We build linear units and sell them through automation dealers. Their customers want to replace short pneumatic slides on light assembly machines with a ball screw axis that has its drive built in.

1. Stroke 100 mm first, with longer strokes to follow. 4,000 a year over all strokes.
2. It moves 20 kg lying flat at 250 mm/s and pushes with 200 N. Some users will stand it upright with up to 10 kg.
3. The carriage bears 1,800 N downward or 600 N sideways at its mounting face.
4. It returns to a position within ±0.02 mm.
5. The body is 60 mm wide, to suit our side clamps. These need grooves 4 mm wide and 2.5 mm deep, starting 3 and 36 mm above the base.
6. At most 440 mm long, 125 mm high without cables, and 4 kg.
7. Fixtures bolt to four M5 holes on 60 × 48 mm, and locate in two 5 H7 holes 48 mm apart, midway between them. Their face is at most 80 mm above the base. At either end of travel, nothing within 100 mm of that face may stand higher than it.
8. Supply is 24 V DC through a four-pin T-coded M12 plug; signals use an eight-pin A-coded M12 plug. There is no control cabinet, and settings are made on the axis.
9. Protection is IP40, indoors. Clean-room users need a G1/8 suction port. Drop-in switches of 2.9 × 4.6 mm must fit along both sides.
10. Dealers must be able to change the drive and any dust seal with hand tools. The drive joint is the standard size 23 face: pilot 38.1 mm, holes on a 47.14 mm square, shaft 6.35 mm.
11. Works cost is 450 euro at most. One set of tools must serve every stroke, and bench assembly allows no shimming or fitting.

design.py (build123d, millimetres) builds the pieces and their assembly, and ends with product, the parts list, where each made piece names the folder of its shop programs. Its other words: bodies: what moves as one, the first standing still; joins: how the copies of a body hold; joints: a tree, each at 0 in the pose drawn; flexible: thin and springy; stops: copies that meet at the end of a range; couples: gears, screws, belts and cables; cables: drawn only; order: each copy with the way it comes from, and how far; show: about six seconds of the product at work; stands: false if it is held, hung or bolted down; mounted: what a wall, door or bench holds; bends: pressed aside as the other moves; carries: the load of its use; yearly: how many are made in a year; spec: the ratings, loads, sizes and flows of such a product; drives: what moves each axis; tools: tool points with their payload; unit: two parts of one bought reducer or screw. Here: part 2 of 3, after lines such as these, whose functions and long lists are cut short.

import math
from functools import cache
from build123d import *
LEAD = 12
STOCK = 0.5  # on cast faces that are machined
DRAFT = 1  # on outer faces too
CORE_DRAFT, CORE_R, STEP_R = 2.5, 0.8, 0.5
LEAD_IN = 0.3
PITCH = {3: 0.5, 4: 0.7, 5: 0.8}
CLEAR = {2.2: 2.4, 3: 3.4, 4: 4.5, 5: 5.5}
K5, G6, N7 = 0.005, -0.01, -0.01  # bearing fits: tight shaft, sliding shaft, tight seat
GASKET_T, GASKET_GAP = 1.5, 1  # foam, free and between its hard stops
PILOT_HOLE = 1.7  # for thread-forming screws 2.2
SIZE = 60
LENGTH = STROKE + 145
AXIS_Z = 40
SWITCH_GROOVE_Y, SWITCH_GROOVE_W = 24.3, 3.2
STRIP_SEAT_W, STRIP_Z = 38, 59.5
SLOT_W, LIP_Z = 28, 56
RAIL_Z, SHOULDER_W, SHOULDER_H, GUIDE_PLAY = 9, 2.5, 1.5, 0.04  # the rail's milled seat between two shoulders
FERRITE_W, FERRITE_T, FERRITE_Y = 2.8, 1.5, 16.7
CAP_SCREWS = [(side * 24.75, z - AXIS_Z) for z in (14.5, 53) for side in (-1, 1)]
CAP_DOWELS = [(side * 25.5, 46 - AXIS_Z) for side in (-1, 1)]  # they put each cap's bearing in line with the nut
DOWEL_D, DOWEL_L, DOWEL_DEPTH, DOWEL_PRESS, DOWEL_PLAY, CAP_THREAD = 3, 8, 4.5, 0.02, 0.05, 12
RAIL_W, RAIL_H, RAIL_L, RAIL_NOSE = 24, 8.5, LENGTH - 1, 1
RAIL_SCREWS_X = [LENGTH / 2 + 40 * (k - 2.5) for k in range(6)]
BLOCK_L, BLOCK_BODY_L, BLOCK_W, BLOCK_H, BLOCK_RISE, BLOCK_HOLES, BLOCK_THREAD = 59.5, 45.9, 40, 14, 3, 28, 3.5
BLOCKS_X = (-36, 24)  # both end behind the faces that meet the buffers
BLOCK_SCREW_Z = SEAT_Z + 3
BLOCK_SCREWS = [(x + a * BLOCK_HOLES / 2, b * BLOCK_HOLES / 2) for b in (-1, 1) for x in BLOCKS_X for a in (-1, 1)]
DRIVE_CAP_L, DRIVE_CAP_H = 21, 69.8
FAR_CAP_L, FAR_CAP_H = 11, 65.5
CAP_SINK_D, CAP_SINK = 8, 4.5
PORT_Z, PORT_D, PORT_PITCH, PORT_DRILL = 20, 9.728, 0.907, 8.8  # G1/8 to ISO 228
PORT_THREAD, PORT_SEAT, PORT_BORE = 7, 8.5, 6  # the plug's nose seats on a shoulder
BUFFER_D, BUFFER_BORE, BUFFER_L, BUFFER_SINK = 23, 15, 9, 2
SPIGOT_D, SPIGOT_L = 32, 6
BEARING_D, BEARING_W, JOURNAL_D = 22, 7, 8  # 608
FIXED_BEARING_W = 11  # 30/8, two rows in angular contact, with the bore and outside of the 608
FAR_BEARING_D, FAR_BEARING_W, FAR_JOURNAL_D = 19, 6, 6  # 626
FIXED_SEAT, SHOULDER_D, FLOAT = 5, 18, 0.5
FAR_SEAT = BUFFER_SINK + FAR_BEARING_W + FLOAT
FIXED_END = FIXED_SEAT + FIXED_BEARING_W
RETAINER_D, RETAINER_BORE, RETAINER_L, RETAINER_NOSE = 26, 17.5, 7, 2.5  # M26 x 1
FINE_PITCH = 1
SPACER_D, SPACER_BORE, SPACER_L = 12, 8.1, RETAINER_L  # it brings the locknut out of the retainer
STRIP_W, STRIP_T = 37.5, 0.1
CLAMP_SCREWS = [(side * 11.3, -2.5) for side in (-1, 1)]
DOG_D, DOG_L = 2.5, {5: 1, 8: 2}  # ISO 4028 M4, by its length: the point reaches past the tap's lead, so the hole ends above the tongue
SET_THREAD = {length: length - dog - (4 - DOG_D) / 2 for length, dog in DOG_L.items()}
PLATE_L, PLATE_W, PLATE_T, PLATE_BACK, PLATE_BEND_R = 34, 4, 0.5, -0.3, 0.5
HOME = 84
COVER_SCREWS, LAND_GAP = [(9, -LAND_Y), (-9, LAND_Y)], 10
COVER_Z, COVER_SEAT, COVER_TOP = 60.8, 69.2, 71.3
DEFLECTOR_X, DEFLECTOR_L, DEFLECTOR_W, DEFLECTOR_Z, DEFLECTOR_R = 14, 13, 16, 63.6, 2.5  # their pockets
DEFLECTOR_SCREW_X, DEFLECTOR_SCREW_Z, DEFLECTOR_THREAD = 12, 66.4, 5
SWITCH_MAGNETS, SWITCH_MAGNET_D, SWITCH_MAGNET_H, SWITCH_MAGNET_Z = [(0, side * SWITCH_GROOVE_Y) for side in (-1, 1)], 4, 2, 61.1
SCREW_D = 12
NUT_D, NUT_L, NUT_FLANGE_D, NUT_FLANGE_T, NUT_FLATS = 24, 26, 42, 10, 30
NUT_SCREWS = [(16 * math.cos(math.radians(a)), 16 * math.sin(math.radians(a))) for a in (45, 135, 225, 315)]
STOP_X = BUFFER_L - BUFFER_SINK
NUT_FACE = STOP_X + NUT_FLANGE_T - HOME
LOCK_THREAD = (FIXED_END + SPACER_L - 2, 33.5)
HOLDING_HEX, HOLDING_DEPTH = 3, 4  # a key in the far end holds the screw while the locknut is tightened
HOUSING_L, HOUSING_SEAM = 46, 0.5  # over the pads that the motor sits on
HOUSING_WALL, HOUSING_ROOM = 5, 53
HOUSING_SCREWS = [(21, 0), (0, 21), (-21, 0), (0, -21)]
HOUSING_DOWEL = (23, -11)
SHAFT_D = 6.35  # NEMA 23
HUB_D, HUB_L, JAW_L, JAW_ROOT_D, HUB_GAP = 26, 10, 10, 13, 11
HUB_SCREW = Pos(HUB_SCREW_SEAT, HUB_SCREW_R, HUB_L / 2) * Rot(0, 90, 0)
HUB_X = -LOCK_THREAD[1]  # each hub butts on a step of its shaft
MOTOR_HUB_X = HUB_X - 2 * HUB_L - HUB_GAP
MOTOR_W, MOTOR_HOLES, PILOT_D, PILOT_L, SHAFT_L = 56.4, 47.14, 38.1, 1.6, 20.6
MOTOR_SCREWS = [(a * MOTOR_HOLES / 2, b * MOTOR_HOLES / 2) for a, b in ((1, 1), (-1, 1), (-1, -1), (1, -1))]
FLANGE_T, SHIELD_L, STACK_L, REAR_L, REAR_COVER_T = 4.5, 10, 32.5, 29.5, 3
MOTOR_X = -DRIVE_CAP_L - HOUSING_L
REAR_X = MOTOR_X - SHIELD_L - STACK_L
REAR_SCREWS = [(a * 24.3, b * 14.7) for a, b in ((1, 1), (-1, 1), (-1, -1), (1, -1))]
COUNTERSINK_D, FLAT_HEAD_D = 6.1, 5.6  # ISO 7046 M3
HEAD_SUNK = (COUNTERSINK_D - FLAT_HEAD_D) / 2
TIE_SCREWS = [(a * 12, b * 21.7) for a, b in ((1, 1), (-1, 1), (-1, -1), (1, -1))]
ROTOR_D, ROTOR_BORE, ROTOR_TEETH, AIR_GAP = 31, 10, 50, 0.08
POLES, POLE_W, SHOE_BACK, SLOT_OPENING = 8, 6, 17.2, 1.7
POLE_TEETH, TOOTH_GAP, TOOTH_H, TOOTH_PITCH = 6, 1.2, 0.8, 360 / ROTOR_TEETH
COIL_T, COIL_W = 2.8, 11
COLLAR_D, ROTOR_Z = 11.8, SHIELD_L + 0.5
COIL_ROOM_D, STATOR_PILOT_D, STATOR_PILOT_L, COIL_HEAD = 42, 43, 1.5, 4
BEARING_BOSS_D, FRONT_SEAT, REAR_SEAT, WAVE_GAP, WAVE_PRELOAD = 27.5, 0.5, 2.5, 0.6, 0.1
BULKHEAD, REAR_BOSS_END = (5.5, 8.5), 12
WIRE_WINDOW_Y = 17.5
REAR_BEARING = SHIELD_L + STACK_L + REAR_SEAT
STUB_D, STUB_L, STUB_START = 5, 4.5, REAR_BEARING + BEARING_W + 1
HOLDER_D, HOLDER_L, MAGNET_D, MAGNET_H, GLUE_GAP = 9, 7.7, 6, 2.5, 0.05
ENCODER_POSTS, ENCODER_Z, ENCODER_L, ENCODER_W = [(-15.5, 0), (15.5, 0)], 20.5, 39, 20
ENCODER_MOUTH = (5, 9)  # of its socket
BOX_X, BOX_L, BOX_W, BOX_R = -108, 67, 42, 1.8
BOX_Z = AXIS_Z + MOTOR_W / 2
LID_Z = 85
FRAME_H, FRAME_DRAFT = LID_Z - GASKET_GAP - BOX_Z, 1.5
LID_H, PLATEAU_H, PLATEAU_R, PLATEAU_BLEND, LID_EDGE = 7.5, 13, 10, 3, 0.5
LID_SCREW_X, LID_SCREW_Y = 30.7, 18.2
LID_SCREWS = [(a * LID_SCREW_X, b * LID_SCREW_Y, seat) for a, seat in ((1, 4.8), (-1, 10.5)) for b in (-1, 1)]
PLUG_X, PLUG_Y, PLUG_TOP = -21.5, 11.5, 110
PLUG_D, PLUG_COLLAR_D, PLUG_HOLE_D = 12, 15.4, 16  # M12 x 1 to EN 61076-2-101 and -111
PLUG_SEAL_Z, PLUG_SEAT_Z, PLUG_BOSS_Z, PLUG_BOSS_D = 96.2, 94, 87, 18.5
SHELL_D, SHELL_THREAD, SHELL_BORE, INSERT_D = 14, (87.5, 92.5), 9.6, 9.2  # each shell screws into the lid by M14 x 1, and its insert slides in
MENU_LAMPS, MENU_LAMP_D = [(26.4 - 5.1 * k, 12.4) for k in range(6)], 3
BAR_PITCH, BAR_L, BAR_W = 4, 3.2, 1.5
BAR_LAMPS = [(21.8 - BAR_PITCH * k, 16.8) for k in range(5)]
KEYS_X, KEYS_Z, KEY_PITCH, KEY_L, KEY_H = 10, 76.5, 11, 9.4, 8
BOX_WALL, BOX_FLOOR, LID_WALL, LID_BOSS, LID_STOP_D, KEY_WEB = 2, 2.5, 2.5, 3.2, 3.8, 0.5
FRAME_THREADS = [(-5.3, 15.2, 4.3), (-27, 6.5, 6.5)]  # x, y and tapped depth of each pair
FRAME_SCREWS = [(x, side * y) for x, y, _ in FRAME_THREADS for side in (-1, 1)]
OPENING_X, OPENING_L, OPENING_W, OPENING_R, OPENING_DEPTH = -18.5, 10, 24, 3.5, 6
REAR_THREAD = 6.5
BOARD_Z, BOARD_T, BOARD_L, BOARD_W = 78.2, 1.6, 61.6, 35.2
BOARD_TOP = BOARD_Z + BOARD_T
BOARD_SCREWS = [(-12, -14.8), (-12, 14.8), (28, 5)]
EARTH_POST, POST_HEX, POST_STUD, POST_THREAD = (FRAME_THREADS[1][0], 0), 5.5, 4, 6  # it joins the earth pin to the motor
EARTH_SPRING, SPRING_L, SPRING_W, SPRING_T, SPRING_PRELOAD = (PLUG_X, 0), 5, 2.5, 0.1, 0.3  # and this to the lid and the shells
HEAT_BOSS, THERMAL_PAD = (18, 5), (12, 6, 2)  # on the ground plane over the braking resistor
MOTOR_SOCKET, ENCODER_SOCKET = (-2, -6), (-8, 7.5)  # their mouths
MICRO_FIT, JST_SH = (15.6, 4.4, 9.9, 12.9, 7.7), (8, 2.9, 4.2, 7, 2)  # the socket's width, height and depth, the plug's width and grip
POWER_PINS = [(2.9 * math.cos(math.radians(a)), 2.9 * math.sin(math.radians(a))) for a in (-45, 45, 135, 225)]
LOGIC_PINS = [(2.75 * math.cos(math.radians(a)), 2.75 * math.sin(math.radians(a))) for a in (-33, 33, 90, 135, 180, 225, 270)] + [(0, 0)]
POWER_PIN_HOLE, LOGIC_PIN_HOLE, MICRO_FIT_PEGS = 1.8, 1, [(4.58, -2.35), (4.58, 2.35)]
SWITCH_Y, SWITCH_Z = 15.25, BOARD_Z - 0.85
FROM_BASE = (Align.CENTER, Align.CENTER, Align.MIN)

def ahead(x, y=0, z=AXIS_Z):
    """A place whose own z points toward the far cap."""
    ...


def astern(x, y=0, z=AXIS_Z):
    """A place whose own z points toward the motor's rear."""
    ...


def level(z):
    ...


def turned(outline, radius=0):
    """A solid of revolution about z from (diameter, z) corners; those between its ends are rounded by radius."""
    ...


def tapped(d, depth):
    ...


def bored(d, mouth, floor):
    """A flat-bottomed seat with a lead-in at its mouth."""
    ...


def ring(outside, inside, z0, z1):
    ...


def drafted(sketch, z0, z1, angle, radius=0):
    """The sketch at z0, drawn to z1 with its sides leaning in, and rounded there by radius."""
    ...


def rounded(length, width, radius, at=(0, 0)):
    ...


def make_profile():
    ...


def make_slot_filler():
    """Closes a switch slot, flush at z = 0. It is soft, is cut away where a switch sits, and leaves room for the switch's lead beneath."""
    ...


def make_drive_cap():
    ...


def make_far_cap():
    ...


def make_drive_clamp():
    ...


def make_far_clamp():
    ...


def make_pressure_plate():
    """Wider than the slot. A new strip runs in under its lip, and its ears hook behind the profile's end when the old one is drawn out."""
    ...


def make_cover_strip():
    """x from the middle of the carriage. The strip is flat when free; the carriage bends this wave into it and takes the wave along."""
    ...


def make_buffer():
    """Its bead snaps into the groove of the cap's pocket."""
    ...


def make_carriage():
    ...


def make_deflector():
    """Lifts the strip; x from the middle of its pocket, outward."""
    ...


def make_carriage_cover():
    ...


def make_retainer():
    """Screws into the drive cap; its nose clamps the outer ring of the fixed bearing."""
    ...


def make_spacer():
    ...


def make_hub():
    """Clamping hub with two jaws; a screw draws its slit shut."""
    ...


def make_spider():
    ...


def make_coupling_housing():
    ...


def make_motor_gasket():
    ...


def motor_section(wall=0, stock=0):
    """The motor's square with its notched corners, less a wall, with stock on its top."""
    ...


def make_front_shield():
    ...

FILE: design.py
@cache
def rear_housing_casting():
    end, boss, floor = REAR_L + STOCK, REAR_SEAT - 0.5, REAR_SEAT + BEARING_W + WAVE_GAP - STOCK
    with BuildPart() as housing:
        add(drafted(motor_section(0, STOCK + 0.2), -STOCK, end, 0.6))
        with BuildSketch(mode=Mode.PRIVATE) as room:  # the encoder's room, with bosses for the cover and the controller
            add(motor_section(2.5))
            with Locations(REAR_SCREWS):
                Circle(3.4, mode=Mode.SUBTRACT)
            with Locations((0, MOTOR_W / 2)):
                RectangleRounded(18.6, 9, 1, mode=Mode.SUBTRACT)
            offset(amount=-1.2)
            offset(amount=1.2)
        add(drafted(room.sketch, end, BULKHEAD[1], 1.5, STEP_R), mode=Mode.SUBTRACT)
        add(turned([(0, BULKHEAD[1]), (BEARING_BOSS_D + 0.5, BULKHEAD[1]), (BEARING_BOSS_D, REAR_BOSS_END), (0, REAR_BOSS_END)]))
        with Locations([(x, y, BULKHEAD[1]) for x, y in ENCODER_POSTS]):
            Cone(3.3, 2.8, ENCODER_Z - BULKHEAD[1], align=FROM_BASE)
        add(turned([(0, -STOCK), (COIL_ROOM_D + 0.2, -STOCK), (COIL_ROOM_D - 0.5, BULKHEAD[0]), (BEARING_BOSS_D + 0.5, BULKHEAD[0]), (BEARING_BOSS_D, boss),
                    (BEARING_D - 0.6, boss), (BEARING_D - 1.4, floor), (15.4, floor), (15, REAR_BOSS_END), (0, REAR_BOSS_END)], STEP_R), mode=Mode.SUBTRACT)
        add(drafted(rounded(13, 5, 2.4, (0, WIRE_WINDOW_Y)), BULKHEAD[1], BULKHEAD[0], 4), mode=Mode.SUBTRACT)
    return housing.part


def make_rear_housing():
    top = Plane((0, MOTOR_W / 2, REAR_X - BOX_X), x_dir=(0, 0, -1), z_dir=(0, 1, 0))  # under the controller's middle
    with BuildPart() as housing:
        add(rear_housing_casting())
        with Locations((0, MOTOR_W / 2)):
            Box(SIZE, SIZE, REAR_L, align=(Align.CENTER, Align.MAX, Align.MIN), mode=Mode.INTERSECT)
        add(bored(STATOR_PILOT_D + 0.02, 0, STATOR_PILOT_L + 0.3), mode=Mode.SUBTRACT)
        add(bored(BEARING_D, REAR_SEAT - 0.5, REAR_SEAT + BEARING_W + WAVE_GAP), mode=Mode.SUBTRACT)
        with Locations(TIE_SCREWS):
            Hole(CLEAR[3] / 2)
        with Locations([(x, y, REAR_L) for x, y in REAR_SCREWS] + [(x, y, ENCODER_Z) for x, y in ENCODER_POSTS]):
            add(tapped(3, REAR_THREAD), mode=Mode.SUBTRACT)
        for x, y, depth in FRAME_THREADS:
            with Locations([top.location * Pos(x, side * y) for side in (-1, 1)]):
                add(tapped(3, depth), mode=Mode.SUBTRACT)
        with Locations(top.location * Pos(EARTH_POST)):
            add(tapped(3, FRAME_THREADS[1][2]), mode=Mode.SUBTRACT)
        extrude(top * rounded(OPENING_L, OPENING_W, OPENING_R, (OPENING_X, 0)), -OPENING_DEPTH, mode=Mode.SUBTRACT)
    return housing.part


def make_rear_cover():
    with BuildPart() as cover:
        extrude(motor_section(0.2), REAR_COVER_T)
        with Locations([(x, y, REAR_COVER_T) for x, y in REAR_SCREWS]):
            CounterSinkHole(CLEAR[3] / 2, COUNTERSINK_D / 2, counter_sink_angle=90)
    return cover.part


def motor_shaft_outline():
    """(diameter, z) from the output end: the bearings are pressed on, and the rotor is bonded against a collar."""
    steps = [(SHAFT_D - 0.01, -SHAFT_L), (JOURNAL_D + K5, MOTOR_X - MOTOR_HUB_X), (COLLAR_D, FRONT_SEAT + BEARING_W)]
    back = [(COLLAR_D, ROTOR_Z), (ROTOR_BORE - 0.03, REAR_BEARING), (JOURNAL_D + K5, STUB_START), (STUB_D - GLUE_GAP, STUB_START + STUB_L)]
    front, rear = [], []
    for (d, z), last in zip(steps, [0] + [d for d, _ in steps]):
        front += [(last, z), (d - 2 * LEAD_IN, z), (d, z + LEAD_IN)]
    for (d, z), following in zip(back, [d for d, _ in back[1:]] + [0]):
        rear += [(d, z - LEAD_IN), (d - 2 * LEAD_IN, z), (following, z)]
    return front, rear


def make_motor_shaft():
    front, rear = motor_shaft_outline()
    with BuildPart() as shaft:
        add(turned(front + rear))
    return shaft.part


def make_magnet_holder():
    with BuildPart() as holder:
        Cylinder(HOLDER_D / 2, HOLDER_L, align=FROM_BASE)
        Hole(STUB_D / 2)
        add(bored(MAGNET_D + GLUE_GAP, HOLDER_L, HOLDER_L - MAGNET_H), mode=Mode.SUBTRACT)
    return holder.part


def make_encoder_board():
    with BuildPart() as board:
        extrude(rounded(ENCODER_L, ENCODER_W, 2), BOARD_T)
        with Locations(ENCODER_POSTS):
            Hole(3.2 / 2)
    return board.part


# Controller

def key_plane():
    """The outside of the frame's +y wall, at the middle key."""
    y = BOX_W / 2 - (BOX_Z + FRAME_H - KEYS_Z) * math.tan(math.radians(FRAME_DRAFT))
    return Pos(KEYS_X, y, KEYS_Z - BOX_Z) * Rot(-90 - FRAME_DRAFT, 0, 0)


def keys(play=0):
    with BuildSketch() as row:
        with GridLocations(KEY_PITCH, 0, 3, 1):
            RectangleRounded(KEY_L + 2 * play, KEY_H + 2 * play, 0.6)
        for side in (-1, 1):  # the outer keys end in half rounds
            with Locations((side * (KEY_PITCH + (KEY_L - KEY_H) / 2), 0)):
                Rectangle(KEY_H, 2 * KEY_H, align=(Align.MIN if side > 0 else Align.MAX, Align.CENTER), mode=Mode.SUBTRACT)
                Circle(KEY_H / 2 + play)
    return row.faces()


@cache
def box_room(wall=BOX_WALL, boss=2.5):
    """The room inside frame and lid, round the four corner bosses."""
    with BuildSketch() as room:
        Rectangle(BOX_L - 2 * wall, BOX_W - 2 * wall)
        with GridLocations(2 * LID_SCREW_X + 4, 2 * LID_SCREW_Y + 4, 2, 2):
            RectangleRounded(2 * boss + 4, 2 * boss + 4, boss, mode=Mode.SUBTRACT)
        offset(amount=-0.8)
        offset(amount=0.8)
    return room.sketch


def make_controller_frame():
    post, stop = BOARD_Z - BOX_Z, FRAME_H + GASKET_GAP
    with BuildPart() as frame:
        add(drafted(rounded(BOX_L, BOX_W, BOX_R), FRAME_H, 0, FRAME_DRAFT))
        add(drafted(box_room(), FRAME_H, BOX_FLOOR, FRAME_DRAFT, 0.4), mode=Mode.SUBTRACT)
        with Locations(BOARD_SCREWS):
            add(turned([(PILOT_HOLE - 0.1, BOX_FLOOR), (4.8, BOX_FLOOR), (4.5, post), (PILOT_HOLE + 0.05, post)]))
        with Locations([(x, y) for x, y, _ in LID_SCREWS]):  # the lid's stops, and pilot holes that are cored from below as well
            add(turned([(0, FRAME_H), (LID_STOP_D, FRAME_H), (LID_STOP_D - 0.1, stop), (0, stop)]))
            add(turned([(0, stop), (PILOT_HOLE + 0.05, stop), (PILOT_HOLE - 0.1, FRAME_H / 2), (2.1, FRAME_H / 2), (2.3, 0), (0, 0)]), mode=Mode.SUBTRACT)
        with Locations(FRAME_SCREWS):
            Cone(CLEAR[3] / 2 + 0.05, CLEAR[3] / 2, BOX_FLOOR, align=FROM_BASE, mode=Mode.SUBTRACT)
        for opening in (rounded(OPENING_L, OPENING_W, OPENING_R, (OPENING_X, 0)), rounded(OPENING_L + 1, POST_HEX + 1.4, 3.2, (EARTH_POST[0] + 2, 0))):  # for the leads and the earth post
            add(drafted(opening, 0, BOX_FLOOR, FRAME_DRAFT), mode=Mode.SUBTRACT)
        add(key_windows(), mode=Mode.SUBTRACT)
    return frame.part


def key_windows():
    return [key_plane() * drafted(key, 0.1, -BOX_WALL - 0.1, 3) for key in keys(0.25)]


def make_keypad():
    """Three keys on a web that flexes; z = 0 is the outside of the frame."""
    with BuildPart() as keypad:
        extrude(level(-BOX_WALL) * rounded(2 * KEY_PITCH + KEY_L + 1.6, KEY_H + 2.4, 2), -KEY_WEB)
        for key in keys():
            add(drafted(key, -BOX_WALL, 0.3, 2))
        for k in (-1, 0, 1):  # nubs over the switches
            add(drafted(rounded(2.6, 1.2, 0.4, (k * KEY_PITCH, KEYS_Z - SWITCH_Z)), -BOX_WALL - KEY_WEB, -BOX_WALL - KEY_WEB - 0.2, 10))
    return keypad.part


def lid_top(wall=0):
    """All that lies under the lid's top, less a wall: the plateau wraps round the plugs and flows down to the display."""
    high, low, foot = PLATEAU_H - 1.2 * wall, LID_H - wall, PLATEAU_R + PLATEAU_H - LID_H - 0.5 * wall
    with BuildPart() as top:
        with BuildSketch(Plane.XZ) as side:
            front = [(BOX_L, low)] if wall else [(BOX_L / 2 + 2, low - 1), (BOX_L / 2 - 5, low)]
            Polygon((-2 * BOX_L, -1), (BOX_L, -1), *front, (-2 * BOX_L, low), align=None)
            if not wall:
                fillet(side.vertices().filter_by(lambda v: abs(v.X) < BOX_L / 2), 6)
        extrude(amount=BOX_W, both=True)
        add(drafted(rounded(BOX_L, 2 * (PLUG_Y + foot), foot, (PLUG_X + foot - BOX_L / 2, 0)), low, high, 45, PLATEAU_BLEND))
        fillet(top.faces().filter_by(Plane.XY).sort_by(Axis.Z)[1].inner_wires()[0].edges(), PLATEAU_BLEND + 1)
    return top.part


@cache
def lid_casting():
    plugs, boss = [(PLUG_X, side * PLUG_Y) for side in (-1, 1)], PLUG_BOSS_Z - LID_Z
    seat, (pad_l, pad_w, pad_t) = PLUG_SEAT_Z - LID_Z + STOCK, THERMAL_PAD
    with BuildSketch() as rooms:  # round the plugs' bosses, and the rib between them on which the earth spring presses
        add(box_room(BOX_WALL, LID_BOSS))
        with Locations(plugs):
            Circle(PLUG_BOSS_D / 2, mode=Mode.SUBTRACT)
        with Locations(EARTH_SPRING):
            Rectangle(SPRING_W + 1, 2 * PLUG_Y, mode=Mode.SUBTRACT)
    with BuildPart() as lid:
        add(drafted(rounded(BOX_L, BOX_W, BOX_R), 0, PLATEAU_H + 1, DRAFT))
        add(lid_top(), mode=Mode.INTERSECT)
        fillet(lid.edges().filter_by(lambda edge: edge.bounding_box().min.Z > 1 and min(BOX_L / 2 - abs(edge.center().X), BOX_W / 2 - abs(edge.center().Y)) < 1), LID_EDGE)
        add(drafted(box_room(BOX_WALL, LID_BOSS), 0, boss, 2), mode=Mode.SUBTRACT)
        for room in rooms.faces().filter_by(lambda face: face.area > 20):
            add(drafted(Face(room.outer_wire().offset_2d(-0.8).offset_2d(0.8)), 0, PLATEAU_H, 2) & lid_top(LID_WALL), mode=Mode.SUBTRACT)
        add(drafted(rounded(pad_l + 0.6, pad_w + 0.6, 1.5, HEAT_BOSS), LID_H - LID_WALL + 0.5, BOARD_TOP + 0.75 * pad_t - LID_Z, 2))  # takes the board's heat
        for x, y, floor in LID_SCREWS:
            corner = rounded(10, 10, 2.7, (x + math.copysign(2.3, x), y + math.copysign(2.3, y)))
            add(drafted(corner, floor + 4, floor, 3), mode=Mode.SUBTRACT)
        with Locations(plugs):
            add(turned([(0, PLATEAU_H), (PLUG_HOLE_D - 0.8, PLATEAU_H), (PLUG_HOLE_D - 1.1, seat), (SHELL_D - 1.6, seat), (SHELL_D - 2.2, boss), (0, boss)]), mode=Mode.SUBTRACT)
    return lid.part


def make_lid():
    with BuildPart() as lid:
        add(lid_casting())
        with Locations([(PLUG_X, side * PLUG_Y) for side in (-1, 1)]):
            add(bored(PLUG_HOLE_D, PLATEAU_H, PLUG_SEAT_Z - LID_Z), mode=Mode.SUBTRACT)
            Cylinder(SHELL_D / 2, PLATEAU_H, align=FROM_BASE, mode=Mode.SUBTRACT)
        with Locations([(x, y) for x, y, _ in LID_SCREWS]):
            Hole(CLEAR[2.2] / 2)
        with BuildSketch(level(LID_H)):
            with Locations(MENU_LAMPS):
                Circle(MENU_LAMP_D / 2)
            with Locations(BAR_LAMPS):
                SlotOverall(BAR_L, BAR_W)
        extrude(amount=-LID_WALL - 0.5, mode=Mode.SUBTRACT)
    return lid.part


def make_lid_gasket():
    with BuildPart() as gasket:
        with BuildSketch():
            RectangleRounded(BOX_L, BOX_W, BOX_R)
            add(box_room(3.05, 5.3), mode=Mode.SUBTRACT)
            for x, y, _ in LID_SCREWS:  # notches for the screws, open toward the corners
                SlotCenterPoint((x + math.copysign(3, x), y + math.copysign(3, y)), (x, y), LID_STOP_D + 0.5, mode=Mode.SUBTRACT)
        extrude(amount=GASKET_T)
    return gasket.part


def make_light_guide():
    """A web under the lid's ceiling (z = 0), with rods down to the LEDs and studs up into the lid."""
    web, reach = 1.5, BOARD_TOP + 1.4 - (LID_Z + LID_H - LID_WALL)
    (x1, menu_y), (x0, _) = MENU_LAMPS[0], MENU_LAMPS[-1]
    bar_x, bar_y = BAR_LAMPS[2]
    with BuildPart() as guide:
        add(drafted(rounded(x1 - x0 + 3.8, 4.4, 1.5, ((x0 + x1) / 2, menu_y)), 0, -web, 2))
        add(drafted(rounded(5 * BAR_PITCH + 0.6, 6, 1, (bar_x, bar_y - 1.8)), 0, -web, 2))
        with Locations(MENU_LAMPS):
            add(turned([(0, reach), (2.2, reach), (2.6, -web), (0, -web)]))
            Cone(MENU_LAMP_D / 2 - 0.12, MENU_LAMP_D / 2 - 0.17, LID_WALL - 0.1, align=FROM_BASE)
        for x, y in BAR_LAMPS:
            add(drafted(rounded(BAR_L - 0.4, BAR_W + 0.6, 0.6, (x, y - 0.3)), -web, reach, DRAFT))
            add(drafted(rounded(BAR_L - 0.25, BAR_W - 0.25, 0.6, (x, y)), 0, LID_WALL - 0.1, DRAFT))
    return guide.part


def make_main_board():
    with BuildPart() as board:
        with BuildSketch():
            Rectangle(BOARD_L, BOARD_W)
            with Locations([(x, y) for x, y, _ in LID_SCREWS]):
                Circle(3.6, mode=Mode.SUBTRACT)
        extrude(amount=BOARD_T)
        with Locations(BOARD_SCREWS):
            Hole(CLEAR[2.2] / 2)
        with Locations(EARTH_POST):
            Hole(3.2 / 2)
        with Locations(MOTOR_SOCKET), Locations(MICRO_FIT_PEGS):
            Hole(3 / 2)
        with Locations((PLUG_X, -PLUG_Y)), Locations(POWER_PINS):
            Hole(POWER_PIN_HOLE / 2)
        with Locations((PLUG_X, PLUG_Y)), Locations(LOGIC_PINS):
            Hole(LOGIC_PIN_HOLE / 2)
    return board.part


# Bought parts

def hex_socket(across, top, depth):
    with BuildPart() as socket:
        with BuildSketch(level(top)):
            RegularPolygon(across / 2, 6, major_radius=False)
        extrude(amount=-depth)
    return socket.part


def cross_recess(span, top):
    with BuildPart() as recess:
        with BuildSketch(level(top)):
            Rectangle(span, span / 4)
            Rectangle(span / 4, span)
        extrude(amount=-span / 2)
        add(turned([(0, top), (1.1 * span, top), (0.4 * span, top - span / 2), (0, top - span / 2)]), mode=Mode.INTERSECT)
    return recess.part


def shank(d, length):
    return [(d, 0.12 * d - length), (0.76 * d, -length), (0, -length)]


def make_cap_screw(d, length):  # ISO 4762
    head, key = {3: (5.5, 2.5), 4: (7, 3), 5: (8.5, 4)}[d]
    with BuildPart() as screw:
        add(turned([(0, d), (0.9 * head, d), (head, 0.9 * d), (head, 0), (d, 0), *shank(d, length)]))
        add(hex_socket(key, d, 0.55 * d), mode=Mode.SUBTRACT)
    return screw.part


def make_pan_screw(d, length):  # ISO 7045, ISO 7049
    head, height = {2.2: (4.2, 1.8), 3: (5.6, 2.4)}[d]
    with BuildPart() as screw:
        add(turned([(0, height), (0.6 * head, height), (head, height / 2), (head, 0), (d, 0), *shank(d, length)]))
        add(cross_recess(head / 2, height), mode=Mode.SUBTRACT)
    return screw.part


def make_flat_screw(length):  # ISO 7046 M3
    with BuildPart() as screw:
        add(turned([(0, 0.15), (FLAT_HEAD_D, 0.15), (FLAT_HEAD_D, 0), (3, (3 - FLAT_HEAD_D) / 2), *shank(3, length)]))
        add(cross_recess(3, 0.15), mode=Mode.SUBTRACT)
    return screw.part


def make_set_screw(length):  # ISO 4028 M4
    with BuildPart() as screw:
        add(turned([(0, 0), (4, 0), (4, -SET_THREAD[length]), (DOG_D, DOG_L[length] - length), (DOG_D, -length), (0, -length)]))
        add(hex_socket(2, 0, 1.5), mode=Mode.SUBTRACT)
    return screw.part


def make_locknut():  # ISO 10511 M8 x 1
    with BuildPart() as nut:
        with BuildSketch():
            RegularPolygon(13 / 2, 6, major_radius=False)
        extrude(amount=9.2)
        add(turned([(JOURNAL_D, 0), (12.9, 0), (15.1, 0.8), (15.1, 6), (12.9, 6.8), (12.2, 6.8), (10.4, 9.2), (JOURNAL_D, 9.2)]), mode=Mode.INTERSECT)
    return nut.part


def make_pin(d, length):  # dowels and disc magnets
    with BuildPart() as pin:
        Cylinder(d / 2, length, align=FROM_BASE)
        chamfer(pin.edges().filter_by(GeomType.CIRCLE), 0.2)
    return pin.part


def ball_rows(width, rows):
    return Locations([(0, 0, width / 2 + 0.4 * width * (k - (rows - 1) / 2)) for k in range(rows)])


def make_inner_ring(bore, outside, width, rows=1):
    land = bore + 0.3 * (outside - bore)
    with BuildPart() as inner:
        add(ring(land, bore, 0, width))
        with ball_rows(width, rows):
            Torus((bore + outside) / 4, 0.14 * (outside - bore) + 0.02, mode=Mode.SUBTRACT)
    return inner.part


def make_outer_ring(bore, outside, width, rows=1):  # shields and balls are one solid with it
    with BuildPart() as outer:
        add(ring(outside, bore + 0.75 * (outside - bore), 0, width))
        add(ring(outside - 1, bore + 0.34 * (outside - bore), 0.3, width - 0.3))
        with ball_rows(width, rows):
            Torus((bore + outside) / 4, 0.14 * (outside - bore))
    return outer.part


def make_wave_washer():
    """Three waves that stand higher than their gap, and so preload the motor's bearings."""
    thickness, height = 0.2, WAVE_GAP + 2 * WAVE_PRELOAD  # 1.5 high when free
    rims = []
    for d in (16, BEARING_D - 0.4):
        angles = [math.radians(a) for a in range(0, 360, 15)]
        points = [(d / 2 * math.cos(a), d / 2 * math.sin(a), (height - thickness) * (1 - math.cos(3 * a)) / 2) for a in angles]
        rims.append(Edge.make_spline(points, periodic=True))
    with BuildPart() as washer:
        add(Solid.extrude(Face.make_surface_from_curves(*rims), (0, 0, thickness)))
    return washer.part


def make_port_plug():  # G1/8
    with BuildPart() as plug:
        add(turned([(0, 0), (PORT_D, 0), (PORT_D, 1 - PORT_THREAD), (PORT_DRILL - 0.4, 0.4 - PORT_THREAD), (PORT_DRILL - 0.4, -PORT_SEAT), (0, -PORT_SEAT)]))
        add(hex_socket(5, 0, 4), mode=Mode.SUBTRACT)
    return plug.part


def make_magnetic_strip():
    with BuildPart() as strip:
        Box(LENGTH - 1, FERRITE_W, FERRITE_T, align=FROM_BASE)
    return strip.part


def rail_section(play=0):
    with BuildSketch() as section:
        Rectangle(RAIL_W + 2 * play, RAIL_H + 10 * play, align=(Align.CENTER, Align.MIN))
        with Locations((-RAIL_W / 2 - 0.3, 6), (RAIL_W / 2 + 0.3, 6)):
            Circle(1.3 - play, mode=Mode.SUBTRACT)
    return Plane.YZ * section.sketch


def make_rail():
    with BuildPart() as rail:
        Box(RAIL_L, RAIL_W, RAIL_H, align=FROM_BASE)
        chamfer(rail.edges().filter_by(Axis.X, reverse=True), RAIL_NOSE)  # leads it into its seat
        extrude(rail_section(), RAIL_L, both=True, mode=Mode.INTERSECT)
        with Locations([(x - LENGTH / 2, 0, RAIL_H) for x in RAIL_SCREWS_X]):
            Hole(4 / 2)
    return rail.part


def make_guide_block():
    with BuildPart() as block:
        with Locations((0, 0, BLOCK_RISE)):
            Box(BLOCK_BODY_L, BLOCK_W, BLOCK_H - BLOCK_RISE, align=FROM_BASE)
            chamfer(block.edges().filter_by(Axis.X), LEAD_IN)
            Box(BLOCK_L, BLOCK_W - 1, BLOCK_H - BLOCK_RISE - 0.5, align=FROM_BASE)  # return caps and wipers
        extrude(rail_section(0.03), BLOCK_L, both=True, mode=Mode.SUBTRACT)
        with Locations((0, 0, BLOCK_H)), GridLocations(BLOCK_HOLES, BLOCK_HOLES, 2, 2):
            Hole(3 / 2, BLOCK_THREAD)
    return block.part

def make_ball_screw():
    """z from the drive end of the profile."""
    far, turns = LENGTH + FAR_SEAT - FLOAT - FAR_BEARING_W, LENGTH // LEAD
    with BuildPart() as screw:
        add(turned([(0, HUB_X - HUB_L), (SHAFT_D - 0.6, HUB_X - HUB_L), (SHAFT_D - 0.01, HUB_X - HUB_L + LEAD_IN), (SHAFT_D - 0.01, HUB_X),
                    (JOURNAL_D - 2 * LEAD_IN, HUB_X), (JOURNAL_D, HUB_X + LEAD_IN), (JOURNAL_D, -FIXED_SEAT), (SCREW_D - 1.5, -FIXED_SEAT), (SCREW_D - 1.5, 0), (0, 0)]))
        with BuildSketch(mode=Mode.PRIVATE) as section:  # two ball tracks
            Circle(SCREW_D / 2)
            with PolarLocations(SCREW_D / 2 + 5, 2):
                Circle(6, mode=Mode.SUBTRACT)
        with Locations([(0, 0, k * LEAD) for k in range(turns)]):
            add(Solid.extrude_linear_with_rotation(section.face(), (0, 0, 0), (0, 0, LEAD), 360))
        add(turned([(0, turns * LEAD), (9, turns * LEAD), (9, far), (FAR_JOURNAL_D + G6, far), (FAR_JOURNAL_D + G6, far + FAR_BEARING_W - LEAD_IN),
                    (FAR_JOURNAL_D - 0.6, far + FAR_BEARING_W), (0, far + FAR_BEARING_W)]))
        add(hex_socket(HOLDING_HEX, far + FAR_BEARING_W, HOLDING_DEPTH), mode=Mode.SUBTRACT)
    return screw.part


def make_ball_nut():
    with BuildPart() as nut:
        with BuildSketch():
            Circle(NUT_FLANGE_D / 2)
            Rectangle(NUT_FLANGE_D, NUT_FLATS, mode=Mode.INTERSECT)
        extrude(amount=-NUT_FLANGE_T)
        with Locations([Pos(x, y, -NUT_FLANGE_T) * Rot(180, 0, 0) for x, y in NUT_SCREWS]):  # the heads lie under the face that meets the buffer
            CounterBoreHole(CLEAR[4] / 2, CAP_SINK_D / 2, CAP_SINK)
        add(turned([(0, 0), (NUT_D, 0), (NUT_D, NUT_L - 4), (NUT_D - 1, NUT_L - 3.5), (NUT_D - 1, NUT_L), (0, NUT_L)]))  # ends in its return cap
        Hole(SCREW_D / 2 + 0.1)
    return nut.part


def at_poles(radius, turn=0):
    return PolarLocations(radius, POLES, 180 / POLES + turn)


def pole_coils():
    """The section of the eight coils, each round its pole and behind its shoe."""
    with BuildSketch() as coils:
        with at_poles(SHOE_BACK + COIL_T / 2):
            RectangleRounded(COIL_T, COIL_W, 1.2)
    return coils.sketch


def make_stator():
    """A stack of insulated electrical steel. The pole shoes have teeth at the rotor's pitch, and their bore is honed."""
    bore = ROTOR_D / 2 + AIR_GAP
    with BuildPart() as stator:
        extrude(motor_section(), STACK_L)
        add(ring(STATOR_PILOT_D, COIL_ROOM_D - 0.6, -STATOR_PILOT_L, STACK_L + STATOR_PILOT_L))
        with BuildSketch():
            Circle(COIL_ROOM_D / 2 - 0.3)
            RegularPolygon(SHOE_BACK, POLES, major_radius=False, mode=Mode.SUBTRACT)  # shoes
            with at_poles(SHOE_BACK):  # poles
                Rectangle(8, POLE_W, mode=Mode.SUBTRACT)
            with PolarLocations(SHOE_BACK, POLES):  # slot openings
                Rectangle(4, SLOT_OPENING)
            Circle(bore)
            for k in range(1, POLE_TEETH):  # gaps between the teeth
                with at_poles(bore, (k - POLE_TEETH / 2) * TOOTH_PITCH):
                    Rectangle(2 * TOOTH_H, TOOTH_GAP)
            with Locations(TIE_SCREWS):
                Circle(CLEAR[3] / 2)
        extrude(amount=STACK_L, mode=Mode.SUBTRACT)
    return stator.part


def make_winding():
    with BuildPart() as winding:
        extrude(level(-COIL_HEAD) * pole_coils(), STACK_L + 2 * COIL_HEAD)
        with BuildSketch():
            with at_poles(SHOE_BACK):
                Rectangle(8, POLE_W)
        extrude(amount=STACK_L, mode=Mode.SUBTRACT)
        add(ring(39.5, 33, STACK_L + COIL_HEAD - 1, STACK_L + COIL_HEAD + 0.5))  # joins the coils to the four leads
    return winding.part


def make_rotor():
    stack = (STACK_L - 1 - 2) / 2
    with BuildPart() as rotor:
        Cylinder(ROTOR_D / 2 - 1.5, STACK_L - 1, align=FROM_BASE)  # the magnet disc shows between the stacks
        for z, turn in ((0, 0), (stack + 2, TOOTH_PITCH / 2)):
            with BuildSketch(level(z)):
                Circle(ROTOR_D / 2)
                with PolarLocations(ROTOR_D / 2, ROTOR_TEETH, turn):
                    Rectangle(1.6, 1.1, mode=Mode.SUBTRACT)
            extrude(amount=stack)
        Hole(ROTOR_BORE / 2)
    return rotor.part


def make_plug_shell():
    """The metal half of a two-piece M12 x 1 plug, z from the lid's seat. It takes the cable nut's torque and the cable's pull."""
    collar, top, seal = LID_Z + PLATEAU_H - PLUG_SEAT_Z, PLUG_TOP - PLUG_SEAT_Z, PLUG_SEAL_Z - PLUG_SEAT_Z
    end, relief = (z - PLUG_SEAT_Z for z in SHELL_THREAD)
    return turned([(SHELL_BORE, end + 1.5), (SHELL_BORE + 2, end), (SHELL_D - 1.2, end), (SHELL_D, end + 0.6), (SHELL_D, relief), (SHELL_D - 1.4, relief), (SHELL_D - 1.4, 0),
                   (PLUG_COLLAR_D, 0), (PLUG_COLLAR_D, seal - 1), (13.5, seal - 1), (13.5, seal + 1),
                   (PLUG_COLLAR_D, seal + 1), (PLUG_COLLAR_D, collar - LEAD_IN), (PLUG_COLLAR_D - 0.6, collar), (PLUG_D, collar), (PLUG_D, top - 2.2),
                   (10.8, top - 1.5), (10.6, top), (SHELL_BORE, top)])


def plug_insert(pins, d):
    """The half that is soldered in, z from the top of the board."""
    top = PLUG_TOP - BOARD_TOP
    with BuildPart() as insert:
        add(turned([(0, 0), (INSERT_D, 0), (INSERT_D, top - 0.6), (INSERT_D - 0.4, top - 0.1), (8.4, top - 0.1), (8.4, top - 9), (0, top - 9)]))
        with Locations([(x, y, -2.5) for x, y in pins]):
            Cylinder(d / 2, top, align=FROM_BASE)
        with Locations((4, 0, top - 9)):  # coding key
            Box(0.9, 1.4, 8, align=FROM_BASE)
    return insert.part


def make_earth_post():
    height = BOARD_Z - BOX_Z
    with BuildPart() as post:
        with BuildSketch():
            RegularPolygon(POST_HEX / 2, 6, major_radius=False)
        extrude(amount=height)
        add(turned([(0, 0), (3, 0), *shank(3, POST_STUD)]))
        with Locations((0, 0, height)):
            Hole(3 / 2, POST_THREAD)
    return post.part


def make_earth_spring():
    """A folded leaf on its solder foot, along y. It stands higher than the lid's rib lets it."""
    half, top = SPRING_L / 2, PLUG_BOSS_Z - BOARD_TOP + SPRING_PRELOAD - SPRING_T / 2
    with BuildPart() as spring:
        with BuildLine(Plane.YZ) as way:
            FilletPolyline((-half, SPRING_T / 2), (half, SPRING_T / 2), (half, 2), (-half, top - 2), (-half, top), (half - 1, top), radius=0.6)
        with BuildSketch(Plane.XZ.offset(half)):
            Rectangle(SPRING_W, SPRING_T, align=(Align.CENTER, Align.MIN))
        sweep(path=way.wire())
    return spring.part


def make_o_ring():
    with BuildPart() as seal:
        Torus(15 / 2, 1.5 / 2)
    return seal.part


def make_socket(width, height, depth, plug_width, grip):
    """A keyed header that lies on its board, with its mouth at x = 0 facing -x."""
    with BuildPart() as socket:
        Box(depth, width, height, align=(Align.MIN, Align.CENTER, Align.MIN))
        add(make_lead_plug(height - 0.04, depth, plug_width - 0.04, grip).moved(Pos(0, 0, 0.02)), mode=Mode.SUBTRACT)
    return socket.part


def make_lead_plug(height, depth, width, grip):
    with BuildPart() as plug:
        with BuildSketch(Plane.YZ) as nose:
            with Locations((0, height / 2)):
                Rectangle(width - 0.4, height - 1.2)
            chamfer(nose.vertices().group_by(Axis.Y)[-1], 0.5)
        extrude(amount=0.7 * depth)
        with Locations((0, 0, height / 2)):
            Box(grip, width, height - 0.4, align=(Align.MAX, Align.CENTER, Align.CENTER))
    return plug.part


def with_latch(housing, outline):
    """A Micro-Fit housing with its half of the latch; heights from the top of the socket."""
    with BuildPart() as part:
        add(housing)
        with BuildSketch(Plane.XZ):
            Polygon(*[(x, MICRO_FIT[1] + z) for x, z in outline], align=None)
        extrude(amount=1.7, both=True)
    return part.part


def make_phase_socket():
    return with_latch(make_socket(*MICRO_FIT), [(0.8, 0), (3, 0), (3, 1.2)])


def make_phase_plug():
    return with_latch(make_lead_plug(*MICRO_FIT[1:]), [(-3.5, -0.2), (-2.7, -0.2), (-2.7, 1.6), (3.1, 1.6), (3.1, 0.6), (3.6, 0.6), (5, 1.6), (5, 2.6), (-7.5, 2.6), (-7.5, 1.6), (-3.5, 1.6)])


def make_thermal_pad():
    length, width, thickness = THERMAL_PAD
    with BuildPart() as pad:
        extrude(rounded(length, width, 1), thickness)
    return pad.part


def make_key_switch():
    with BuildPart() as switch:
        Box(4.7, 3.5, 1.65, align=FROM_BASE)
        with Locations((0, 2.25, 0.3)):
            Box(2.6, 1, 1.1, align=FROM_BASE)
    return switch.part


# Places
DRIVE_END, FAR_END = astern(0), ahead(LENGTH)
CARRIAGE = Pos(HOME, 0, 0)
HOUSING, MOTOR, REAR = astern(-DRIVE_CAP_L), astern(MOTOR_X), astern(REAR_X)
CLAMPS = [Pos(0, 0, LIP_Z) * Rot(0, 0, 90), Pos(LENGTH, 0, LIP_Z) * Rot(0, 0, -90)]
PLATE_Z = STRIP_Z + STRIP_T - LIP_Z
HUBS = [astern(HUB_X), ahead(MOTOR_HUB_X) * Rot(0, 0, 90)]
BEARINGS = [MOTOR * Pos(0, 0, FRONT_SEAT), MOTOR * Pos(0, 0, REAR_BEARING)]
FIXED_BEARING, FAR_BEARING = DRIVE_END * Pos(0, 0, FIXED_SEAT), FAR_END * Pos(0, 0, FAR_SEAT - FAR_BEARING_W)
GASKET_Z = -(GASKET_GAP + GASKET_T) / 2  # from the face that is screwed down on it
PLUGS = [Pos(BOX_X + PLUG_X, side * PLUG_Y) for side in (-1, 1)]
ENCODER_X = REAR_X - ENCODER_Z - BOARD_T
PHASE_SOCKET = Pos(BOX_X + MOTOR_SOCKET[0], MOTOR_SOCKET[1], BOARD_Z) * Rot(180, 0, 0)
SIGNAL_SOCKETS = [Pos(BOX_X + ENCODER_SOCKET[0], ENCODER_SOCKET[1], BOARD_Z) * Rot(180, 0, 0),
                  Plane((ENCODER_X, ENCODER_MOUTH[0], AXIS_Z + ENCODER_MOUTH[1]), x_dir=(0, 0, -1), z_dir=(-1, 0, 0)).location]

if __name__ == "__main__":
    buffer, deflector, hub, plate, filler = make_buffer(), make_deflector(), make_hub(), make_pressure_plate(), make_slot_filler()
    block, ferrite, shell, o_ring, switch = make_guide_block(), make_magnetic_strip(), make_plug_shell(), make_o_ring(), make_key_switch()
    inner_608, outer_608 = make_inner_ring(JOURNAL_D, BEARING_D, BEARING_W), make_outer_ring(JOURNAL_D, BEARING_D, BEARING_W)
    dowel, switch_magnet, flat_m3x6, flat_m3x8 = make_pin(DOWEL_D, DOWEL_L), make_pin(SWITCH_MAGNET_D, SWITCH_MAGNET_H), make_flat_screw(6), make_flat_screw(8)
    m3x6, m3x12, m3x50, m4x10, m4x12, m4x16, m4x25, m5x16 = (make_cap_screw(*size) for size in ((3, 6), (3, 12), (3, 50), (4, 10), (4, 12), (4, 16), (4, 25), (5, 16)))
    pan_m3x6, tapping_6, tapping_9, tapping_16 = (make_pan_screw(*size) for size in ((3, 6), (2.2, 6.5), (2.2, 9.5), (2.2, 16)))
    set_m4x8, set_m4x5 = make_set_screw(8), make_set_screw(5)
    signal_socket, signal_plug = make_socket(*JST_SH), make_lead_plug(*JST_SH[1:])
    assembly = Compound(children=[
        Location() * make_profile(),  # Profile-1
        *[Pos(LENGTH / 2, side * FERRITE_Y, STRIP_Z - FERRITE_T) * ferrite for side in (-1, 1)],  # Magnetic strip
        *[Pos(LENGTH / 2, side * SWITCH_GROOVE_Y, SIZE) * filler for side in (-1, 1)],  # Slot filler
        Pos(LENGTH / 2, 0, RAIL_Z) * make_rail(),  # Guide rail-1
        *[Pos(x, 0, CAP_SINK) * Rot(180, 0, 0) * m4x10 for x in RAIL_SCREWS_X],  # Rail screw
        *[end * Pos(x, y, -DOWEL_L / 2) * dowel for end in (DRIVE_END, FAR_END) for x, y in CAP_DOWELS],  # Dowel
        DRIVE_END * make_drive_cap(),  # Drive cap-1
        *[DRIVE_END * Pos(x, y, DRIVE_CAP_L - CAP_SINK) * m4x25 for x, y in CAP_SCREWS],  # Drive cap screw
        FAR_END * make_far_cap(),  # Far cap-1
        *[FAR_END * Pos(x, y, FAR_CAP_L - CAP_SINK) * m4x16 for x, y in CAP_SCREWS],  # Far cap screw
        ahead(LENGTH + FAR_CAP_L, 0, PORT_Z) * make_port_plug(),  # Port plug-1
        *[place * buffer for place in (ahead(-BUFFER_SINK), astern(LENGTH + BUFFER_SINK))],  # Buffer
        Pos(HOME, 0, STRIP_Z) * make_cover_strip(),  # Cover strip-1
        CLAMPS[0] * make_drive_clamp(),  # Drive clamp-1
        CLAMPS[1] * make_far_clamp(),  # Far clamp-1
        *[clamp * Pos(0, 0, PLATE_Z) * plate for clamp in CLAMPS],  # Pressure plate
        *[CLAMPS[0] * Pos(x, y, PLATE_Z + PLATE_T + 8) * set_m4x8 for x, y in CLAMP_SCREWS],  # Long set screw
        *[CLAMPS[1] * Pos(x, y, PLATE_Z + PLATE_T + 5) * set_m4x5 for x, y in CLAMP_SCREWS],  # Short set screw
        CARRIAGE * make_carriage(),  # Carriage-1
        *[CARRIAGE * Pos(x, 0, RAIL_Z) * block for x in BLOCKS_X],  # Guide block
        *[CARRIAGE * Pos(x, y, BLOCK_SCREW_Z) * m3x6 for x, y in BLOCK_SCREWS],  # Block screw
        *[CARRIAGE * Rot(0, 0, turn) * Pos(DEFLECTOR_X, 0, DEFLECTOR_Z) * deflector for turn in (0, 180)],  # Deflector
        *[CARRIAGE * Pos(side * DEFLECTOR_SCREW_X, 0, DEFLECTOR_SCREW_Z) * flat_m3x6 for side in (1, -1)],  # Deflector screw
        *[CARRIAGE * Pos(x, y, SWITCH_MAGNET_Z) * switch_magnet for x, y in SWITCH_MAGNETS],  # Switch magnet
        CARRIAGE * make_carriage_cover(),  # Carriage cover-1
        *[CARRIAGE * Pos(x, y, COVER_TOP - HEAD_SUNK) * flat_m3x8 for x, y in COVER_SCREWS],  # Cover screw
        ahead(HOME + NUT_FACE) * make_ball_nut(),  # Ball nut-1
        *[astern(STOP_X + CAP_SINK) * Pos(x, y) * m4x12 for x, y in NUT_SCREWS],  # Flange screw
        ahead(0) * make_ball_screw(),  # Ball screw-1
        *[place * inner_608 for place in BEARINGS],  # Bearing inner ring
        *[place * outer_608 for place in BEARINGS],  # Bearing outer ring
        FIXED_BEARING * make_inner_ring(JOURNAL_D, BEARING_D, FIXED_BEARING_W, rows=2),  # Fixed bearing inner ring-1
        FIXED_BEARING * make_outer_ring(JOURNAL_D, BEARING_D, FIXED_BEARING_W, rows=2),  # Fixed bearing outer ring-1
        FAR_BEARING * make_inner_ring(FAR_JOURNAL_D, FAR_BEARING_D, FAR_BEARING_W),  # Far bearing inner ring-1
        FAR_BEARING * make_outer_ring(FAR_JOURNAL_D, FAR_BEARING_D, FAR_BEARING_W),  # Far bearing outer ring-1
        astern(-FIXED_END) * make_retainer(),  # Retainer-1
        astern(-FIXED_END) * make_spacer(),  # Spacer-1
        astern(-FIXED_END - SPACER_L) * make_locknut(),  # Locknut-1
        *[place * hub for place in HUBS],  # Hub
        *[place * HUB_SCREW * m3x12 for place in HUBS],  # Hub screw
        astern(HUB_X - HUB_L - HUB_GAP / 2) * make_spider(),  # Spider-1
        HOUSING * make_coupling_housing(),  # Coupling housing-1
        HOUSING * Pos(*HOUSING_DOWEL, -DOWEL_L / 2) * dowel,  # Dowel-5
        *[HOUSING * Pos(x, y, HOUSING_WALL) * m4x12 for x, y in HOUSING_SCREWS],  # Housing screw
        HOUSING * Pos(0, 0, HOUSING_L + GASKET_Z) * make_motor_gasket(),  # Motor gasket-1
        MOTOR * make_front_shield(),  # Front shield-1
        *[MOTOR * Pos(x, y, FLANGE_T) * m5x16 for x, y in MOTOR_SCREWS],  # Motor screw
        MOTOR * Pos(0, 0, SHIELD_L) * make_stator(),  # Stator-1
        MOTOR * Pos(0, 0, SHIELD_L) * make_winding(),  # Stator winding-1
        MOTOR * Pos(0, 0, ROTOR_Z) * make_rotor(),  # Rotor-1
        MOTOR * make_motor_shaft(),  # Motor shaft-1
        MOTOR * Pos(0, 0, REAR_BEARING + BEARING_W - WAVE_PRELOAD) * make_wave_washer(),  # Wave washer-1
        REAR * make_rear_housing(),  # Rear housing-1
        *[REAR * Pos(x, y, BULKHEAD[1]) * m3x50 for x, y in TIE_SCREWS],  # Tie screw
        MOTOR * Pos(0, 0, STUB_START) * make_magnet_holder(),  # Magnet holder-1
        MOTOR * Pos(0, 0, STUB_START + HOLDER_L - MAGNET_H) * make_pin(MAGNET_D, MAGNET_H),  # Encoder magnet-1
        ahead(ENCODER_X) * make_encoder_board(),  # Encoder board-1
        *[astern(ENCODER_X) * Pos(x, y) * pan_m3x6 for x, y in ENCODER_POSTS],  # Encoder screw
        REAR * Pos(0, 0, REAR_L) * make_rear_cover(),  # Rear cover-1
        *[REAR * Pos(x, y, REAR_L + REAR_COVER_T - HEAD_SUNK) * flat_m3x8 for x, y in REAR_SCREWS],  # Rear screw
        Pos(BOX_X, 0, BOX_Z) * make_controller_frame(),  # Controller frame-1
        *[Pos(BOX_X + x, y, BOX_Z + BOX_FLOOR) * pan_m3x6 for x, y in FRAME_SCREWS],  # Frame screw
        Pos(BOX_X, 0, BOX_Z) * key_plane() * make_keypad(),  # Keypad-1
        Pos(BOX_X, 0, BOARD_Z) * make_main_board(),  # Main board-1
        *[Pos(BOX_X + x, y, BOARD_TOP) * tapping_6 for x, y in BOARD_SCREWS],  # Board screw
        Pos(BOX_X, 0, BOX_Z) * Pos(EARTH_POST) * make_earth_post(),  # Earth post-1
        Pos(BOX_X, 0, BOARD_TOP) * Pos(EARTH_POST) * pan_m3x6,  # Earth screw-1
        Pos(BOX_X, 0, BOARD_TOP) * Pos(EARTH_SPRING) * make_earth_spring(),  # Earth spring-1
        *[Pos(BOX_X + KEYS_X + k * KEY_PITCH, SWITCH_Y, BOARD_Z) * Rot(0, 180, 0) * switch for k in (-1, 0, 1)],  # Key switch
        PLUGS[0] * Pos(0, 0, BOARD_TOP) * plug_insert(POWER_PINS, 1.5),  # Power plug-1
        PLUGS[0] * Pos(0, 0, PLUG_SEAT_Z) * shell,  # Power plug shell-1
        PLUGS[1] * Pos(0, 0, BOARD_TOP) * plug_insert(LOGIC_PINS, 0.8),  # Logic plug-1
        PLUGS[1] * Pos(0, 0, PLUG_SEAT_Z) * shell,  # Logic plug shell-1
        *[place * Pos(0, 0, PLUG_SEAL_Z) * o_ring for place in PLUGS],  # Plug seal
        PHASE_SOCKET * make_phase_socket(),  # Phase socket-1
        PHASE_SOCKET * make_phase_plug(),  # Phase plug-1
        *[place * signal_socket for place in SIGNAL_SOCKETS],  # Signal socket
        *[place * signal_plug for place in SIGNAL_SOCKETS],  # Signal plug
        Pos(BOX_X, 0, BOARD_TOP) * Pos(HEAT_BOSS) * make_thermal_pad(),  # Thermal pad-1
        Pos(BOX_X, 0, LID_Z + GASKET_Z) * make_lid_gasket(),  # Lid gasket-1
        Pos(BOX_X, 0, LID_Z) * make_lid(),  # Lid-1
        Pos(BOX_X, 0, LID_Z + LID_H - LID_WALL) * make_light_guide(),  # Light guide-1
        *[Pos(BOX_X + x, y, LID_Z + seat) * tapping_9 for x, y, seat in LID_SCREWS[:2]],  # Short lid screw
        *[Pos(BOX_X + x, y, LID_Z + seat) * tapping_16 for x, y, seat in LID_SCREWS[2:]],  # Long lid screw
    ])


def made(name, material, finish, **more):
    return {name: {"folder": name.lower().replace(" ", "_"), "material": material, "finish": finish, **more}}


def thread(male, d, pitch, start, end):
    return {"male": male, "d": d, "pitch": pitch, "from": start, "to": end}


def copies(name, count):
    return [f"{name}-{k + 1}" for k in range(count)]


def put(names, way=None, travel=0):
    step = {"put": [names] if isinstance(names, str) else names}
    return {**step, "from": way, "travel": travel} if way else step


def bearing(name, k=1):
    return [f"{name} inner ring-{k}", f"{name} outer ring-{k}"]


def phase_wire(k, colour):
    """From the winding through the bulkhead's window, round a loop that lets the board lift out, and up through the opening to its plug."""
    x, y0, y1 = BOX_X + OPENING_X, 2 * (k - 1.5), MOTOR_SOCKET[1] + 3 * (k - 1.5)
    y, z0, z1, r = (y0 + y1) / 2 - 1, AXIS_Z + WIRE_WINDOW_Y, BOARD_Z - MICRO_FIT[1] / 2, 5
    return {"d": 1.5, "finish": f"{colour} plastic", "through": [
        ["frame", [REAR_X - COIL_HEAD - 0.5, y0, z0], BACK], ["frame", [REAR_X - BULKHEAD[1] - 0.5, y0, z0], BACK],
        ["frame", [x - r - 1, y, z0 - r], BACK], ["frame", [x - 2 * r - 1, y, z0], UP], ["frame", [x - r - 1, y, z0 + r], AHEAD], ["frame", [x - 1, y, z0 + 2 * r], UP],
        ["frame", [x + r + 1, y1, z1], AHEAD], ["frame", [BOX_X + MOTOR_SOCKET[0] - MICRO_FIT[4], y1, z1], AHEAD]]}


def flat_screw(length):
    return {"bought": f"countersunk cross-recess screw M3 x {length} to ISO 7046", "finish": "zinc steel", "grams": 0.5, "threads": [thread(True, 3, 0.5, [0, 0, -1.3], [0, 0, -length])]}


def set_screw(length, grams):
    """Tightened to 0.5 N m, with threadlocker."""
    return {"bought": f"socket set screw M4 x {length} with dog point to ISO 4028", "material": "steel", "finish": "blackened steel", "grams": grams,
            "threads": [thread(True, 4, PITCH[4], [0, 0, 0], [0, 0, -SET_THREAD[length]])]}


UP, DOWN, AHEAD, BACK = [0, 0, 1], [0, 0, -1], [1, 0, 0], [-1, 0, 0]
SILVER = "#d9dadb paint"
GUIDE = "wide miniature linear ball guide, size 12, rail 24 x 244 tapped from below, with two long blocks"
DOUBLE_ROW = "double-row angular contact ball bearing 30/8-2RS, 8 x 22 x 11, reduced play"
BALL_SCREW = "rolled ball screw 12 x 12 with flanged nut, ends machined"
MOTOR_SET = "frameless hybrid stepper motor, size 57, 1.8 deg, 24 V 5 A, 1.0 N m"
PLUG_SHELL = {"bought": "screw-in shell M14 x 1 of a two-piece M12 male connector", "material": "brass", "finish": "nickel", "grams": 10,
              "threads": [thread(True, SHELL_D, FINE_PITCH, *[[0, 0, z - PLUG_SEAT_Z] for z in SHELL_THREAD[::-1]])]}

# Supply rails
#   load   24 V 5.3 A  power plug pins 1 and 2, through the 6.3 A fuse F1, to both bridges and the brake chopper. The machine's stop relay cuts this rail.
#   logic  24 V 0.3 A  logic plug pins 1 and 4, or the load rail, each through a diode, to the line drivers and the regulator
#   3.3 V 0.1 A        step-down regulator U4, to the microcontroller, the encoder and the LEDs
#   earth              power plug pin 4, through the earth post to the motor, and through the earth spring to the lid and both plug shells
# Loads and inputs
#   phases A and B     sine and cosine of 5 A: gate driver U2, MOSFETs Q1 to Q8 (60 V; with the shunts they lose 1 W, hot), phase socket (8.5 A), four wires of 0.5 mm2
#   braking            comparator U3 and Q9 put R10 across the load rail from 30.5 V: 62 W, against 25 W of 10 kg that sinks at full speed. The lid takes its heat.
#   encoder            SPI of U1, signal sockets 1 and 2, one six-core lead
#   two inputs, two outputs and the serial link: logic plug, clamped dividers and line drivers U5 and U6
#   keys, LEDs and thermistor sit on the main board. There is no holding brake and no fan, and nothing electric on the carriage.
#   An upright load sinks when the load rail is cut.
product = {
    "name": "Ball screw axis with built-in drive, size 60, stroke 100",
    "yearly": 4000,
    "pieces": {
        **made("Profile", "aluminium 6063-T6", "aluminium"),
        **made("Slot filler", "TPU", "dark grey plastic"),
        **made("Drive cap", "aluminium A380", SILVER, threads=[thread(False, RETAINER_D, FINE_PITCH, [0, 0, DRIVE_CAP_L + SPIGOT_L], [0, 0, FIXED_END + 1.5])]),
        **made("Far cap", "aluminium A380", SILVER),
        **made("Drive clamp", "aluminium 6061-T6", "aluminium"),
        **made("Far clamp", "aluminium 6061-T6", "aluminium"),
        **made("Pressure plate", "stainless steel 304", "stainless steel"),
        **made("Cover strip", "stainless spring steel 301", "stainless steel", flexible=True),
        **made("Buffer", "TPU", "#d8b24a plastic"),
        **made("Carriage", "aluminium A380", "aluminium"),
        **made("Deflector", "acetal (POM)", "black plastic"),
        **made("Carriage cover", "acetal (POM)", "#dedede plastic"),
        **made("Retainer", "free-cutting steel 11SMnPb30", "blackened steel", threads=[thread(True, RETAINER_D, FINE_PITCH, [0, 0, RETAINER_NOSE], [0, 0, RETAINER_L])]),
        **made("Spacer", "free-cutting steel 11SMnPb30", "blackened steel"),
        **made("Hub", "aluminium 7075-T6", "aluminium"),
        **made("Spider", "TPU", "red plastic"),
        **made("Coupling housing", "aluminium A380", SILVER),
        **made("Motor gasket", "foam", "black rubber"),  # closed-cell EPDM
        **made("Front shield", "aluminium A380", "aluminium"),
        **made("Rear housing", "aluminium A380", "aluminium"),
        **made("Rear cover", "aluminium 5052-H32", "aluminium"),
        **made("Motor shaft", "stainless steel 303", "stainless steel"),
        **made("Magnet holder", "brass C360", "brass"),
        **made("Encoder board", "FR4", "green plastic"),
        **made("Controller frame", "PC-ABS V0", "#353535 plastic"),
        **made("Keypad", "silicone", "#1f8fd0 plastic"),
        **made("Main board", "FR4", "green plastic"),
        **made("Lid gasket", "foam", "black rubber"),  # closed-cell EPDM
        **made("Lid", "aluminium A380", "aluminium",
               threads=[thread(False, SHELL_D, FINE_PITCH, *[[PLUG_X, side * PLUG_Y, z - LID_Z] for z in (PLUG_SEAT_Z, PLUG_BOSS_Z)]) for side in (-1, 1)]),
        **made("Light guide", "PC", "clear"),
        "Magnetic strip": {"bought": "flexible ferrite magnet strip 2.8 x 1.5 x 244", "finish": "dark grey plastic", "grams": 3.8},
        "Guide rail": {"bought": GUIDE, "material": "steel", "finish": "steel", "grams": 368,
                       "threads": [thread(False, 4, 0.7, [x - LENGTH / 2, 0, 0], [x - LENGTH / 2, 0, RAIL_H]) for x in RAIL_SCREWS_X]},
        "Guide block": {"bought": GUIDE, "material": "steel", "finish": "steel", "grams": 91,
                        "threads": [thread(False, 3, 0.5, [x - BLOCKS_X[1], y, BLOCK_H], [x - BLOCKS_X[1], y, BLOCK_H - BLOCK_THREAD]) for x, y in BLOCK_SCREWS if x > 0]},
        "Ball screw": {"bought": BALL_SCREW, "material": "steel", "finish": "steel", "grams": 215,
                       "threads": [thread(True, JOURNAL_D, FINE_PITCH, [0, 0, -LOCK_THREAD[0]], [0, 0, -LOCK_THREAD[1]])]},
        "Ball nut": {"bought": BALL_SCREW, "material": "steel", "finish": "steel", "grams": 130},
        "Bearing inner ring": {"bought": "BEARING 608"},
        "Bearing outer ring": {"bought": "BEARING 608"},
        "Far bearing inner ring": {"bought": "BEARING 626"},
        "Far bearing outer ring": {"bought": "BEARING 626"},
        "Fixed bearing inner ring": {"bought": DOUBLE_ROW, "material": "steel", "finish": "steel", "grams": 6},  # clamped solid between the screw's shoulder and the spacer, by 3 N m on the locknut
        "Fixed bearing outer ring": {"bought": DOUBLE_ROW, "material": "steel", "finish": "steel", "grams": 14},
        "Wave washer": {"bought": "wave spring washer 16 x 21.6 for bearing 608, free height 1.5", "material": "spring steel", "finish": "blackened steel", "grams": 0.3, "flexible": True},
